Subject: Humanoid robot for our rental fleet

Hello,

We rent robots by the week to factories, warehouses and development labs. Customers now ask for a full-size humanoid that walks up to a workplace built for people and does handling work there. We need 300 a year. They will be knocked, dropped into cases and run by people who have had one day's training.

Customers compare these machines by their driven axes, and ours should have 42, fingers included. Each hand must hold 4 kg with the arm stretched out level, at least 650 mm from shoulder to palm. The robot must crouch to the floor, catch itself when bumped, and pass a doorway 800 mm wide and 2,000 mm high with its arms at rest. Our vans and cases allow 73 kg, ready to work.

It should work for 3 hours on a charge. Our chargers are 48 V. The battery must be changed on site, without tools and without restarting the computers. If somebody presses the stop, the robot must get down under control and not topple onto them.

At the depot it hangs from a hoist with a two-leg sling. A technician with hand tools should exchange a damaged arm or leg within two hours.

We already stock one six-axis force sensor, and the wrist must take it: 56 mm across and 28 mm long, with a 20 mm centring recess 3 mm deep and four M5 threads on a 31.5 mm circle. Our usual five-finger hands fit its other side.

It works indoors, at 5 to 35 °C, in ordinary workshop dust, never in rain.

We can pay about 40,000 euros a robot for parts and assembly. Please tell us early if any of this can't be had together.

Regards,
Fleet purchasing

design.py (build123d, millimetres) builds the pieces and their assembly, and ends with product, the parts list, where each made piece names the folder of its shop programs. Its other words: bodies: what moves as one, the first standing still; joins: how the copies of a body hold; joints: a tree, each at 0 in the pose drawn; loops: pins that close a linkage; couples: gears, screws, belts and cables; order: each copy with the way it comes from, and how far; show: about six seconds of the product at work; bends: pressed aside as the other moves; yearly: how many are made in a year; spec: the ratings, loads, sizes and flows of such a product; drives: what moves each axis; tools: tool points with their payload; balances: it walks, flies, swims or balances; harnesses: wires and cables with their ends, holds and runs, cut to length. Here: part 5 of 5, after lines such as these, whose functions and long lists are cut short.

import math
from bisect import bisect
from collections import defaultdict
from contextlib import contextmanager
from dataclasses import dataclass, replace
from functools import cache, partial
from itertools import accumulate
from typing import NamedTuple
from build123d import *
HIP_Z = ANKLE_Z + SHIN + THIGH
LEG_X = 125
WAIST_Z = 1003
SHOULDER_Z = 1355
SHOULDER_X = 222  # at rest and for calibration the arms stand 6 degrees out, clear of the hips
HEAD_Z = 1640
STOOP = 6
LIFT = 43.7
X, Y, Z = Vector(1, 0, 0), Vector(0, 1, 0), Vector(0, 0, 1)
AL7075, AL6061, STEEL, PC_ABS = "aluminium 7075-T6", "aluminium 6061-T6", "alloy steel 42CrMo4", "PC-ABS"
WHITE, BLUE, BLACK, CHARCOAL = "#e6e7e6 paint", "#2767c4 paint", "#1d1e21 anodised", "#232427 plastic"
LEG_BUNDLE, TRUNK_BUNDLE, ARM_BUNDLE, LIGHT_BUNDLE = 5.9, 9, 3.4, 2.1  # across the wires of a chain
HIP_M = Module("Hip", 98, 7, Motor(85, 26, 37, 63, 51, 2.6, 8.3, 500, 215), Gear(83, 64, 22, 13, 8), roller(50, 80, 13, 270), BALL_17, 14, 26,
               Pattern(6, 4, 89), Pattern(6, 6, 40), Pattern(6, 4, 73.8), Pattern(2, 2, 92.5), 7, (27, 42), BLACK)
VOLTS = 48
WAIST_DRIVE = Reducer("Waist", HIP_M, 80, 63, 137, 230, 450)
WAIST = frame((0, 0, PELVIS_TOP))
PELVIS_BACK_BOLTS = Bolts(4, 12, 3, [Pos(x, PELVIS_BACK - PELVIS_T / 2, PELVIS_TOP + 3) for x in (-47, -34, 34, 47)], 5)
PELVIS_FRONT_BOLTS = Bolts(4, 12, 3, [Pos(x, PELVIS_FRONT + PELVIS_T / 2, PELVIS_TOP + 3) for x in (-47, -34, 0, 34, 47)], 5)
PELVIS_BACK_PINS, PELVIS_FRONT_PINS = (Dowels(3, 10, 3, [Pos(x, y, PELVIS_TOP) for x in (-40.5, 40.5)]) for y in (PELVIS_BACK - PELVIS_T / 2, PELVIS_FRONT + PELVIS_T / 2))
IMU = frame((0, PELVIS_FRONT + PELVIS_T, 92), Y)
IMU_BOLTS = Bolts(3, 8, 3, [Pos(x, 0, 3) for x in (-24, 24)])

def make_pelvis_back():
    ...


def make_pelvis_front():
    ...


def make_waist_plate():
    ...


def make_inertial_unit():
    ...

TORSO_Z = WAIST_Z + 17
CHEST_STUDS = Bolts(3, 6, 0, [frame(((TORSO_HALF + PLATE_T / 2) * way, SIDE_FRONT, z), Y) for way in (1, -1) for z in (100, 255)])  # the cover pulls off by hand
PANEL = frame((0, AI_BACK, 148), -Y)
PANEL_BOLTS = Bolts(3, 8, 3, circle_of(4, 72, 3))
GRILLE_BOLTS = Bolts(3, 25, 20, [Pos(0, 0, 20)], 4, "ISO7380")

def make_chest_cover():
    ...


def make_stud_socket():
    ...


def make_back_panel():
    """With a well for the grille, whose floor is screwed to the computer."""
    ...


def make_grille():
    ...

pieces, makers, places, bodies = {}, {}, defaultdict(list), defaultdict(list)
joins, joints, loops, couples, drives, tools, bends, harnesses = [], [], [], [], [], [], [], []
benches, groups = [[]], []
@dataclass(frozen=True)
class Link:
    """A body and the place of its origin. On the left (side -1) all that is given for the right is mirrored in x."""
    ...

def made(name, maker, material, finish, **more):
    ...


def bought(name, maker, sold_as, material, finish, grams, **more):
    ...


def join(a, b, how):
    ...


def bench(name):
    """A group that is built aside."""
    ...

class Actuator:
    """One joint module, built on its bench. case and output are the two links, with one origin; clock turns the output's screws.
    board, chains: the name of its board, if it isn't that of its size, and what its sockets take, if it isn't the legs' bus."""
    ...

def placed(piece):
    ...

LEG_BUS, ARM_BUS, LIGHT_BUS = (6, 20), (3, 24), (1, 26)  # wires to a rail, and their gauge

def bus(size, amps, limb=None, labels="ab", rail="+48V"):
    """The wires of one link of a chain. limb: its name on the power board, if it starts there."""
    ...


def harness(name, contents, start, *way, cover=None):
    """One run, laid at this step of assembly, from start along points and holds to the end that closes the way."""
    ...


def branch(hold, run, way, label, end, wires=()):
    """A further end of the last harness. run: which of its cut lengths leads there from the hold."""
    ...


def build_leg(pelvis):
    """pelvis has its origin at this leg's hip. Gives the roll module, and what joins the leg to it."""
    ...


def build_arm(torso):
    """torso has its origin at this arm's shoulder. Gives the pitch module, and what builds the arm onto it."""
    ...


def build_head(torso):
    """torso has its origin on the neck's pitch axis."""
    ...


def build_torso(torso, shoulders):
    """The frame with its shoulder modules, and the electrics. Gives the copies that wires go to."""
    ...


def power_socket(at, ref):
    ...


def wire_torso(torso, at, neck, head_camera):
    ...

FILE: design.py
def build_robot():
    ground = Link("pelvis", Pos(0, 0, HIP_Z + LIFT) * Rot(-STOOP, 0, 0) * Pos(0, 0, -HIP_Z))
    pelvis = ground.at(0, 0, HIP_Z)
    trunk = ground.hinge("waist", (0, 0, WAIST_Z), Z, (-160, 160))
    torso = trunk.at(0, 0, TORSO_Z)
    waist = Actuator(trunk, WAIST_DRIVE, pelvis, trunk.at(0, 0, HIP_Z), WAIST, board="Waist", chains=(LIGHT_BUS, ARM_BUS))
    legs = {side: build_leg(replace(ground, side=side).at(LEG_X, 0, HIP_Z)) for side in (1, -1)}
    arms = {side: build_arm(replace(trunk, side=side).at(SHOULDER_X, 0, SHOULDER_Z)) for side in (1, -1)}

    pelvis.dowel(pelvis.put(made("Pelvis back", make_pelvis_back, AL7075, BLACK), way=Z), PELVIS_BACK_PINS)
    for roll, _ in legs.values():
        roll.mount()
    with bench("waist plate") as group:
        pelvis.put(made("Waist plate", make_waist_plate, AL7075, BLACK), way=Z)
        waist.mount()
        trunk_clip, imu_clip = (waist.case.clip(waist.cap, d, (x, y, HIP_M.back_z), -Z, along) for d, x, y, along in ((TRUNK_BUNDLE, 0, 26, Y), (LIGHT_BUNDLE, 29, 24, (-1, 1, 0))))
    pelvis.fit(group, Z)
    with bench("pelvis front") as group:
        front = pelvis.put(made("Pelvis front", make_pelvis_front, AL7075, BLACK), way=Y)
        pelvis.dowel(front, PELVIS_FRONT_PINS)
    pelvis.fit(group, [Vector(0, 0, -4), Vector(0, 100, 0)])
    imu = pelvis.put(bought("Inertial unit", make_inertial_unit, "inertial measurement unit, 24 V, CAN with its terminator", "aluminium", "aluminium", 30), IMU, Y)
    pelvis.screw(PELVIS_BACK_BOLTS, PELVIS_FRONT_BOLTS, IMU_BOLTS.moved(IMU))
    at = build_torso(torso, {side: pitch for side, (pitch, _) in arms.items()})
    for _, attach in legs.values():
        attach(front)
    for _, attach in arms.values():
        attach()
    neck, head_camera = build_head(trunk.at(0, 0, HEAD_Z))
    wire_torso(torso, at, neck, head_camera)
    harness("inertial unit", bus(LIGHT_BUS, 0.1, rail="+24V"), waist.pigtail("J1"), pelvis.points((47, 3, 61), (42, 13, 59)), imu_clip, pelvis.points((22, 57, 64), (36, 72, 74), (37, 72, 89)),
            pelvis.plug(imu, "JST XH 4", (18, 72, 92), X, Z))
    # The waist's own wires go through its bore in one bundle with the legs', so that no two bundles wind round each other there
    harness("legs", bus(LEG_BUS, 20, limb="right leg"), power_socket(at, "J3"), torso.points((26, 54, 52), (6, 42, 57)), at["trunk clip"], torso.points((0, 4, 48)),
            pelvis.points((0, 0, 150), (0, 0, 110), (0, 0, 72), (0, 6, 58)), trunk_clip, pelvis.points((6, 41, 56), (19, 44, 50)), legs[1][0].pigtail("J1"))
    branch("h1", 0, torso.points((-6, 42, 57), (-26, 54, 52)), "c", power_socket(at, "J4"))
    branch("h2", 2, pelvis.points((-6, 41, 56), (-19, 44, 50)), "d", legs[-1][0].pigtail("J1"), **bus(LEG_BUS, 20, limb="left leg", labels="cd"))
    branch("h1", 3, torso.points((0, 40, 54), (0, 48, 44)), "e", power_socket(at, "J5"))
    branch("h2", 4, pelvis.points((-6, 38, 58), (-16, 34, 58), (-15, 20, 58), (-9, 8, 62)), "f", waist.pigtail("J2"), **bus(ARM_BUS, 6, limb="waist", labels="ef"))
    for side, ref in ((1, "J6"), (-1, "J7")):
        chest = replace(torso, side=side)
        harness(chest.called("arm feed"), bus(ARM_BUS, 6, limb=chest.called("arm")), power_socket(at, ref), chest.points((84, 42, 42), (104, 49, 56)), *at[chest.called("arm feed")],
                chest.points((40, -6, 312), (30, -14, 326)), arms[side][0].socket("J1"))
    with bench("chest cover") as group:
        cover = torso.put(made("Chest cover", make_chest_cover, PC_ABS, CHARCOAL), way=Y)
        for place, stud in zip(CHEST_STUDS.places, at["studs"]):
            socket = torso.put(bought("Stud socket", make_stud_socket, "rubber socket for a ball stud, 20 N to pull off", "rubber", "black rubber", 0.2), place, -Y, 15)
            join(socket, cover, "glue")
            join(socket, stud, "snap")
    torso.fit(group, Y)
    torso.put(made("Back panel", make_back_panel, PC_ABS, WHITE), PANEL, -Y)
    torso.screw(PANEL_BOLTS.moved(PANEL))
    torso.put(made("Grille", make_grille, "PA12", CHARCOAL), PANEL, -Y)
    torso.screw(GRILLE_BOLTS.moved(PANEL))


build_robot()


def stance(seconds, **angles):
    """A step of the show. Angles count from upright, as (left, right) or for both; grip closes the fingers, in mm of their actuators."""
    move, cranks = {}, {"knee": ["knee crank"], "ankle pitch": ["outer ankle crank", "inner ankle crank"], "grip": [f"{name} push" for name in ("index", "middle", "ring", "little", "thumb")]}
    for key, angle in angles.items():
        name = key.replace("_", " ")
        for side in (0,) if name.startswith(("neck", "waist")) else (-1, 1):
            limb = Link(name, Location(), side)
            for joint in cranks.get(name, [name]):
                move[limb.called(joint)] = (angle[side > 0] if isinstance(angle, tuple) else angle) - limb.angle(name)
    return {"move": move, "seconds": seconds}


SHOW = [
    stance(0.9, hip_roll=2, hip_pitch=14, hip_yaw=0, knee=18, ankle_pitch=10, shoulder_pitch=6, shoulder_roll=10, elbow=25, neck_yaw=0, neck_pitch=6),
    stance(0.9, hip_pitch=(-8, 52), knee=(10, 75), ankle_pitch=(20, 5), shoulder_pitch=(32, -20), waist=-6),
    stance(0.9, hip_pitch=(52, -8), knee=(75, 10), ankle_pitch=(5, 20), shoulder_pitch=(-20, 32), waist=6),
    stance(1.1, hip_pitch=36, knee=55, ankle_pitch=25, shoulder_pitch=40, elbow=50, arm_twist=10, wrist_pitch=20, wrist_roll=15, neck_pitch=-20, waist=0),
    stance(1.1, hip_pitch=14, knee=18, ankle_pitch=10, shoulder_pitch=30, shoulder_roll=10, arm_twist=10, elbow=85, forearm_twist=0, wrist_pitch=-20, wrist_roll=15,
           grip=-3.5, thumb_swing=20, waist=45, neck_yaw=30, neck_pitch=0),
    stance(1.3, waist=-15, shoulder_pitch=(6, 75), shoulder_roll=(10, 60), arm_twist=(0, -15), elbow=(20, 95), forearm_twist=(0, 70), wrist_pitch=0, wrist_roll=(0, -20),
           grip=0, thumb_swing=0, neck_yaw=-50, neck_roll=10),
]

if __name__ == "__main__":
    assembly = Compound(children=[
        *placed("Hip rotor hub"),  # Hip rotor hub
        *placed("Hip motor rotor"),  # Hip motor rotor
        *placed("Ball bearing 6803 outer ring"),  # Ball bearing 6803 outer ring
        *placed("Ball bearing 6803 inner ring"),  # Ball bearing 6803 inner ring
        *placed("Hip rotor encoder ring"),  # Hip rotor encoder ring
        *placed("Hip module housing"),  # Hip module housing
        *placed("Crossed roller bearing 50 outer ring"),  # Crossed roller bearing 50 outer ring
        *placed("Crossed roller bearing 50 inner ring"),  # Crossed roller bearing 50 inner ring
        *placed("Hip module flange"),  # Hip module flange
        *placed("Hip output seal"),  # Hip output seal
        *placed("Hip module spindle"),  # Hip module spindle
        *placed("Waist flexspline"),  # Waist flexspline
        *placed("Coiled pin 6x35"),  # Coiled pin 6x35
        *placed("Waist circular spline"),  # Waist circular spline
        *placed("Coiled pin 4x20"),  # Coiled pin 4x20
        *placed("Screw M4x16"),  # Screw M4x16
        *placed("Waist wave generator"),  # Waist wave generator
        *placed("Hip input seal"),  # Hip input seal
        *placed("Hip motor stator"),  # Hip motor stator
        *placed("Waist drive board"),  # Waist drive board
        *placed("Hip output encoder ring"),  # Hip output encoder ring
        *placed("Hip spindle liner"),  # Hip spindle liner
        *placed("Hip module cap"),  # Hip module cap
        *placed("Hip thermal pad"),  # Hip thermal pad
        *placed("Screw M2x6"),  # Screw M2x6
        *placed("Hip output ring gear"),  # Hip output ring gear
        *placed("Hip planet carrier"),  # Hip planet carrier
        *placed("Hip ring gear"),  # Hip ring gear
        *placed("Hip sun gear"),  # Hip sun gear
        *placed("Hip drive board"),  # Hip drive board
        *placed("Knee rotor hub"),  # Knee rotor hub
        *placed("Knee motor rotor"),  # Knee motor rotor
        *placed("Knee rotor encoder ring"),  # Knee rotor encoder ring
        *placed("Knee module housing"),  # Knee module housing
        *placed("Crossed roller bearing 70 outer ring"),  # Crossed roller bearing 70 outer ring
        *placed("Crossed roller bearing 70 inner ring"),  # Crossed roller bearing 70 inner ring
        *placed("Knee module flange"),  # Knee module flange
        *placed("Knee output seal"),  # Knee output seal
        *placed("Knee module spindle"),  # Knee module spindle
        *placed("Knee output ring gear"),  # Knee output ring gear
        *placed("Knee planet carrier"),  # Knee planet carrier
        *placed("Knee ring gear"),  # Knee ring gear
        *placed("Coiled pin 5x20"),  # Coiled pin 5x20
        *placed("Screw M5x16"),  # Screw M5x16
        *placed("Knee sun gear"),  # Knee sun gear
        *placed("Knee input seal"),  # Knee input seal
        *placed("Knee motor stator"),  # Knee motor stator
        *placed("Knee drive board"),  # Knee drive board
        *placed("Knee output encoder ring"),  # Knee output encoder ring
        *placed("Knee spindle liner"),  # Knee spindle liner
        *placed("Knee module cap"),  # Knee module cap
        *placed("Knee thermal pad"),  # Knee thermal pad
        *placed("Right thigh frame"),  # Right thigh frame
        *placed("Roller bearing NJ1007 outer ring"),  # Roller bearing NJ1007 outer ring
        *placed("Roller bearing NJ1007 inner ring"),  # Roller bearing NJ1007 inner ring
        *placed("Knee buffer"),  # Knee buffer
        *placed("Dowel pin 6x20"),  # Dowel pin 6x20
        *placed("Screw M5x12"),  # Screw M5x12
        *placed("Right shin"),  # Right shin
        *placed("Shin pad"),  # Shin pad
        *placed("Cable clip 5.9"),  # Cable clip 5.9
        *placed("Ankle thrust washer"),  # Ankle thrust washer
        *placed("Foot plate"),  # Foot plate
        *placed("Sole"),  # Sole
        *placed("Foot cover"),  # Foot cover
        *placed("Heel shaft"),  # Heel shaft
        *placed("Ankle cross"),  # Ankle cross
        *placed("Dowel pin 8x50"),  # Dowel pin 8x50
        *placed("Ankle needle bearing"),  # Ankle needle bearing
        *placed("Dowel pin 8x22"),  # Dowel pin 8x22
        *placed("Rod end eye"),  # Rod end eye
        *placed("Rod end ball"),  # Rod end ball
        *placed("Rod end spacer"),  # Rod end spacer
        *placed("Jam nut"),  # Jam nut
        *placed("Elbow rotor hub"),  # Elbow rotor hub
        *placed("Elbow motor rotor"),  # Elbow motor rotor
        *placed("Ball bearing 6701 outer ring"),  # Ball bearing 6701 outer ring
        *placed("Ball bearing 6701 inner ring"),  # Ball bearing 6701 inner ring
        *placed("Elbow rotor encoder ring"),  # Elbow rotor encoder ring
        *placed("Elbow module housing"),  # Elbow module housing
        *placed("Crossed roller bearing 30 outer ring"),  # Crossed roller bearing 30 outer ring
        *placed("Crossed roller bearing 30 inner ring"),  # Crossed roller bearing 30 inner ring
        *placed("Elbow module flange"),  # Elbow module flange
        *placed("Elbow output seal"),  # Elbow output seal
        *placed("Elbow module spindle"),  # Elbow module spindle
        *placed("Ankle output ring gear"),  # Ankle output ring gear
        *placed("Coiled pin 3x26"),  # Coiled pin 3x26
        *placed("Ankle planet carrier"),  # Ankle planet carrier
        *placed("Ankle ring gear"),  # Ankle ring gear
        *placed("Coiled pin 3x12"),  # Coiled pin 3x12
        *placed("Screw M3x10"),  # Screw M3x10
        *placed("Ankle sun gear"),  # Ankle sun gear
        *placed("Elbow input seal"),  # Elbow input seal
        *placed("Elbow motor stator"),  # Elbow motor stator
        *placed("Ankle drive board"),  # Ankle drive board
        *placed("Elbow output encoder ring"),  # Elbow output encoder ring
        *placed("Elbow spindle liner"),  # Elbow spindle liner
        *placed("Elbow module cap"),  # Elbow module cap
        *placed("Screw M3x8"),  # Screw M3x8
        *placed("Ankle crank"),  # Ankle crank
        *placed("Screw M3x25"),  # Screw M3x25
        *placed("Outer ankle rod"),  # Outer ankle rod
        *placed("Screw M6x25"),  # Screw M6x25
        *placed("Inner ankle rod"),  # Inner ankle rod
        *placed("Right knee stay"),  # Right knee stay
        *placed("Ball bearing 16006 outer ring"),  # Ball bearing 16006 outer ring
        *placed("Ball bearing 16006 inner ring"),  # Ball bearing 16006 inner ring
        *placed("Knee lever"),  # Knee lever
        *placed("Screw M10x25"),  # Screw M10x25
        *placed("Knee crank"),  # Knee crank
        *placed("Low-head screw M6x35"),  # Low-head screw M6x35
        *placed("Knee link"),  # Knee link
        *placed("Knee bush"),  # Knee bush
        *placed("Keeper screw"),  # Keeper screw
        *placed("Thigh collar"),  # Thigh collar
        *placed("Screw M4x10"),  # Screw M4x10
        *placed("Screw M5x14"),  # Screw M5x14
        *placed("Hip carrier"),  # Hip carrier
        *placed("Screw M6x40"),  # Screw M6x40
        *placed("Hip yoke"),  # Hip yoke
        *placed("Screw M6x45"),  # Screw M6x45
        *placed("Dowel pin 8x24"),  # Dowel pin 8x24
        *placed("Cable grommet"),  # Cable grommet
        *placed("Plug cover"),  # Plug cover
        *placed("Screw M2.5x8"),  # Screw M2.5x8
        *placed("Right outer thigh cover"),  # Right outer thigh cover
        *placed("Right outer thigh wrap"),  # Right outer thigh wrap
        *placed("Right inner thigh cover"),  # Right inner thigh cover
        *placed("Right inner thigh wrap"),  # Right inner thigh wrap
        *placed("Left thigh frame"),  # Left thigh frame
        *placed("Left shin"),  # Left shin
        *placed("Left knee stay"),  # Left knee stay
        *placed("Left outer thigh cover"),  # Left outer thigh cover
        *placed("Left outer thigh wrap"),  # Left outer thigh wrap
        *placed("Left inner thigh cover"),  # Left inner thigh cover
        *placed("Left inner thigh wrap"),  # Left inner thigh wrap
        *placed("Shoulder rotor hub"),  # Shoulder rotor hub
        *placed("Shoulder motor rotor"),  # Shoulder motor rotor
        *placed("Shoulder rotor encoder ring"),  # Shoulder rotor encoder ring
        *placed("Shoulder module housing"),  # Shoulder module housing
        *placed("Crossed roller bearing 40 outer ring"),  # Crossed roller bearing 40 outer ring
        *placed("Crossed roller bearing 40 inner ring"),  # Crossed roller bearing 40 inner ring
        *placed("Shoulder module flange"),  # Shoulder module flange
        *placed("Shoulder output seal"),  # Shoulder output seal
        *placed("Shoulder module spindle"),  # Shoulder module spindle
        *placed("Shoulder flexspline"),  # Shoulder flexspline
        *placed("Coiled pin 3x28"),  # Coiled pin 3x28
        *placed("Shoulder circular spline"),  # Shoulder circular spline
        *placed("Shoulder wave generator"),  # Shoulder wave generator
        *placed("Shoulder input seal"),  # Shoulder input seal
        *placed("Shoulder motor stator"),  # Shoulder motor stator
        *placed("Shoulder drive board"),  # Shoulder drive board
        *placed("Shoulder output encoder ring"),  # Shoulder output encoder ring
        *placed("Shoulder spindle liner"),  # Shoulder spindle liner
        *placed("Shoulder module cap"),  # Shoulder module cap
        *placed("Elbow flexspline"),  # Elbow flexspline
        *placed("Elbow circular spline"),  # Elbow circular spline
        *placed("Elbow wave generator"),  # Elbow wave generator
        *placed("Elbow drive board"),  # Elbow drive board
        *placed("Forearm rotor hub"),  # Forearm rotor hub
        *placed("Forearm motor rotor"),  # Forearm motor rotor
        *placed("Forearm rotor encoder ring"),  # Forearm rotor encoder ring
        *placed("Forearm module housing"),  # Forearm module housing
        *placed("Crossed roller bearing 25 outer ring"),  # Crossed roller bearing 25 outer ring
        *placed("Crossed roller bearing 25 inner ring"),  # Crossed roller bearing 25 inner ring
        *placed("Forearm module flange"),  # Forearm module flange
        *placed("Forearm output seal"),  # Forearm output seal
        *placed("Forearm module spindle"),  # Forearm module spindle
        *placed("Forearm flexspline"),  # Forearm flexspline
        *placed("Coiled pin 2.5x22"),  # Coiled pin 2.5x22
        *placed("Forearm circular spline"),  # Forearm circular spline
        *placed("Coiled pin 2x8"),  # Coiled pin 2x8
        *placed("Forearm wave generator"),  # Forearm wave generator
        *placed("Forearm input seal"),  # Forearm input seal
        *placed("Forearm motor stator"),  # Forearm motor stator
        *placed("Forearm drive board"),  # Forearm drive board
        *placed("Forearm output encoder ring"),  # Forearm output encoder ring
        *placed("Forearm spindle liner"),  # Forearm spindle liner
        *placed("Forearm module cap"),  # Forearm module cap
        *placed("Coiled pin 2.5x8"),  # Coiled pin 2.5x8
        *placed("Wrist roll drive board"),  # Wrist roll drive board
        *placed("Wrist carrier"),  # Wrist carrier
        *placed("Right wrist link"),  # Right wrist link
        *placed("Screw M2.5x22"),  # Screw M2.5x22
        *placed("Wrist fork"),  # Wrist fork
        *placed("Force sensor"),  # Force sensor
        *placed("Screw M5x10"),  # Screw M5x10
        *placed("Cable clip 2.1"),  # Cable clip 2.1
        *placed("Upper arm tube"),  # Upper arm tube
        *placed("Shoulder fork"),  # Shoulder fork
        *placed("Dowel pin 4x12"),  # Dowel pin 4x12
        *placed("Cable anchor"),  # Cable anchor
        *placed("Right elbow housing"),  # Right elbow housing
        *placed("Button screw M3x6"),  # Button screw M3x6
        *placed("Right elbow lid"),  # Right elbow lid
        *placed("Forearm tube"),  # Forearm tube
        *placed("Right elbow fork"),  # Right elbow fork
        *placed("Right elbow cheek"),  # Right elbow cheek
        *placed("Cable clip 3.4"),  # Cable clip 3.4
        *placed("Screw M4x14"),  # Screw M4x14
        *placed("Arm sleeve"),  # Arm sleeve
        *placed("Right thumb motor"),  # Right thumb motor
        *placed("Right thumb shaft"),  # Right thumb shaft
        *placed("Right palm"),  # Right palm
        *placed("Right palm pad"),  # Right palm pad
        *placed("Right thumb base"),  # Right thumb base
        *placed("Right hand socket"),  # Right hand socket
        *placed("Right finger actuator"),  # Right finger actuator
        *placed("Right finger push rod"),  # Right finger push rod
        *placed("Right finger phalanx"),  # Right finger phalanx
        *placed("Right finger tip"),  # Right finger tip
        *placed("Right finger coupler"),  # Right finger coupler
        *placed("Right thumb push rod"),  # Right thumb push rod
        *placed("Right thumb phalanx"),  # Right thumb phalanx
        *placed("Right thumb tip"),  # Right thumb tip
        *placed("Right thumb coupler"),  # Right thumb coupler
        *placed("Button screw M3x8"),  # Button screw M3x8
        *placed("Wrist cable hood"),  # Wrist cable hood
        *placed("Wrist cover"),  # Wrist cover
        *placed("Left wrist link"),  # Left wrist link
        *placed("Left elbow housing"),  # Left elbow housing
        *placed("Left elbow lid"),  # Left elbow lid
        *placed("Left elbow fork"),  # Left elbow fork
        *placed("Left elbow cheek"),  # Left elbow cheek
        *placed("Left thumb motor"),  # Left thumb motor
        *placed("Left thumb shaft"),  # Left thumb shaft
        *placed("Left palm"),  # Left palm
        *placed("Left palm pad"),  # Left palm pad
        *placed("Left thumb base"),  # Left thumb base
        *placed("Left hand socket"),  # Left hand socket
        *placed("Left finger actuator"),  # Left finger actuator
        *placed("Left finger push rod"),  # Left finger push rod
        *placed("Left finger phalanx"),  # Left finger phalanx
        *placed("Left finger tip"),  # Left finger tip
        *placed("Left finger coupler"),  # Left finger coupler
        *placed("Left thumb push rod"),  # Left thumb push rod
        *placed("Left thumb phalanx"),  # Left thumb phalanx
        *placed("Left thumb tip"),  # Left thumb tip
        *placed("Left thumb coupler"),  # Left thumb coupler
        *placed("Pelvis back"),  # Pelvis back
        *placed("Dowel pin 3x10"),  # Dowel pin 3x10
        *placed("Waist plate"),  # Waist plate
        *placed("Cable clip 9"),  # Cable clip 9
        *placed("Pelvis front"),  # Pelvis front
        *placed("Inertial unit"),  # Inertial unit
        *placed("Screw M4x12"),  # Screw M4x12
        *placed("Torso base"),  # Torso base
        *placed("Board spacer"),  # Board spacer
        *placed("Power board"),  # Power board
        *placed("Screw M3x14"),  # Screw M3x14
        *placed("Chest beam"),  # Chest beam
        *placed("Chest camera"),  # Chest camera
        *placed("Speaker"),  # Speaker
        *placed("Microphone spacer"),  # Microphone spacer
        *placed("Microphone board"),  # Microphone board
        *placed("Screw M3x35"),  # Screw M3x35
        *placed("Ball stud"),  # Ball stud
        *placed("Right torso side"),  # Right torso side
        *placed("Brake resistor"),  # Brake resistor
        *placed("Cable clip 5.1"),  # Cable clip 5.1
        *placed("Cable clip 4.9"),  # Cable clip 4.9
        *placed("Battery shelf"),  # Battery shelf
        *placed("Clinch nut"),  # Clinch nut
        *placed("Battery dock"),  # Battery dock
        *placed("Cable clip 3.8"),  # Cable clip 3.8
        *placed("Cable clip 9.2"),  # Cable clip 9.2
        *placed("Back plate"),  # Back plate
        *placed("Neck bridge"),  # Neck bridge
        *placed("Left torso side"),  # Left torso side
        *placed("Converter"),  # Converter
        *placed("Cable clip 4.7"),  # Cable clip 4.7
        *placed("Cable clip 4.1"),  # Cable clip 4.1
        *placed("Lifting eye"),  # Lifting eye
        *placed("Reserve battery"),  # Reserve battery
        *placed("Main battery"),  # Main battery
        *placed("Thumb screw"),  # Thumb screw
        *placed("Console"),  # Console
        *placed("Button nut"),  # Button nut
        *placed("Stop button"),  # Stop button
        *placed("Main switch"),  # Main switch
        *placed("Start button"),  # Start button
        *placed("Charging socket"),  # Charging socket
        *placed("AI computer"),  # AI computer
        *placed("Motion computer"),  # Motion computer
        *placed("Fan"),  # Fan
        *placed("Button screw M4x20"),  # Button screw M4x20
        *placed("Screw M6x35"),  # Screw M6x35
        *placed("Hip stay"),  # Hip stay
        *placed("Ball bearing 6806 outer ring"),  # Ball bearing 6806 outer ring
        *placed("Ball bearing 6806 inner ring"),  # Ball bearing 6806 inner ring
        *placed("Screw M6x16"),  # Screw M6x16
        *placed("Yoke cover"),  # Yoke cover
        *placed("Hip plug cover"),  # Hip plug cover
        *placed("Hip cover"),  # Hip cover
        *placed("Mirrored hip cover"),  # Mirrored hip cover
        *placed("Shoulder bracket"),  # Shoulder bracket
        *placed("Screw M3x30"),  # Screw M3x30
        *placed("Shoulder cup"),  # Shoulder cup
        *placed("Shoulder cheek"),  # Shoulder cheek
        *placed("Wrist rotor hub"),  # Wrist rotor hub
        *placed("Wrist motor rotor"),  # Wrist motor rotor
        *placed("Ball bearing MR128 outer ring"),  # Ball bearing MR128 outer ring
        *placed("Ball bearing MR128 inner ring"),  # Ball bearing MR128 inner ring
        *placed("Wrist rotor encoder ring"),  # Wrist rotor encoder ring
        *placed("Wrist module housing"),  # Wrist module housing
        *placed("Crossed roller bearing 20 outer ring"),  # Crossed roller bearing 20 outer ring
        *placed("Crossed roller bearing 20 inner ring"),  # Crossed roller bearing 20 inner ring
        *placed("Wrist module flange"),  # Wrist module flange
        *placed("Wrist output seal"),  # Wrist output seal
        *placed("Wrist module spindle"),  # Wrist module spindle
        *placed("Wrist flexspline"),  # Wrist flexspline
        *placed("Wrist circular spline"),  # Wrist circular spline
        *placed("Wrist wave generator"),  # Wrist wave generator
        *placed("Wrist input seal"),  # Wrist input seal
        *placed("Wrist motor stator"),  # Wrist motor stator
        *placed("Wrist drive board"),  # Wrist drive board
        *placed("Wrist output encoder ring"),  # Wrist output encoder ring
        *placed("Wrist spindle liner"),  # Wrist spindle liner
        *placed("Wrist module cap"),  # Wrist module cap
        *placed("Neck post"),  # Neck post
        *placed("Neck collar"),  # Neck collar
        *placed("Neck yoke"),  # Neck yoke
        *placed("Screw M2.5x30"),  # Screw M2.5x30
        *placed("Gimbal motor side"),  # Gimbal motor side
        *placed("Gimbal back"),  # Gimbal back
        *placed("Gimbal journal side"),  # Gimbal journal side
        *placed("Neck stay"),  # Neck stay
        *placed("Head plate"),  # Head plate
        *placed("Head shell"),  # Head shell
        *placed("Head camera"),  # Head camera
        *placed("Visor"),  # Visor
        *placed("Crown window"),  # Crown window
        *placed("Right side window"),  # Right side window
        *placed("Left side window"),  # Left side window
        *placed("Chest cover"),  # Chest cover
        *placed("Stud socket"),  # Stud socket
        *placed("Back panel"),  # Back panel
        *placed("Grille"),  # Grille
        *placed("Button screw M3x25"),  # Button screw M3x25
    ])

product = {
    "name": "Full-size humanoid robot",
    "yearly": 300,
    "pieces": pieces,
    "bodies": {name: bodies[name] for name in ["pelvis", *(joint["moves"] for joint in joints)]},
    "joins": joins,
    "joints": joints,
    "loops": loops,
    "couples": couples,
    "drives": drives,
    "tools": tools,
    "bends": bends,
    "harnesses": harnesses,
    "order": groups + benches[0],
    "show": SHOW,
    "balances": True,
    "spec": {"grams": 73000, "volts": VOLTS, "run_hours": 3},
}
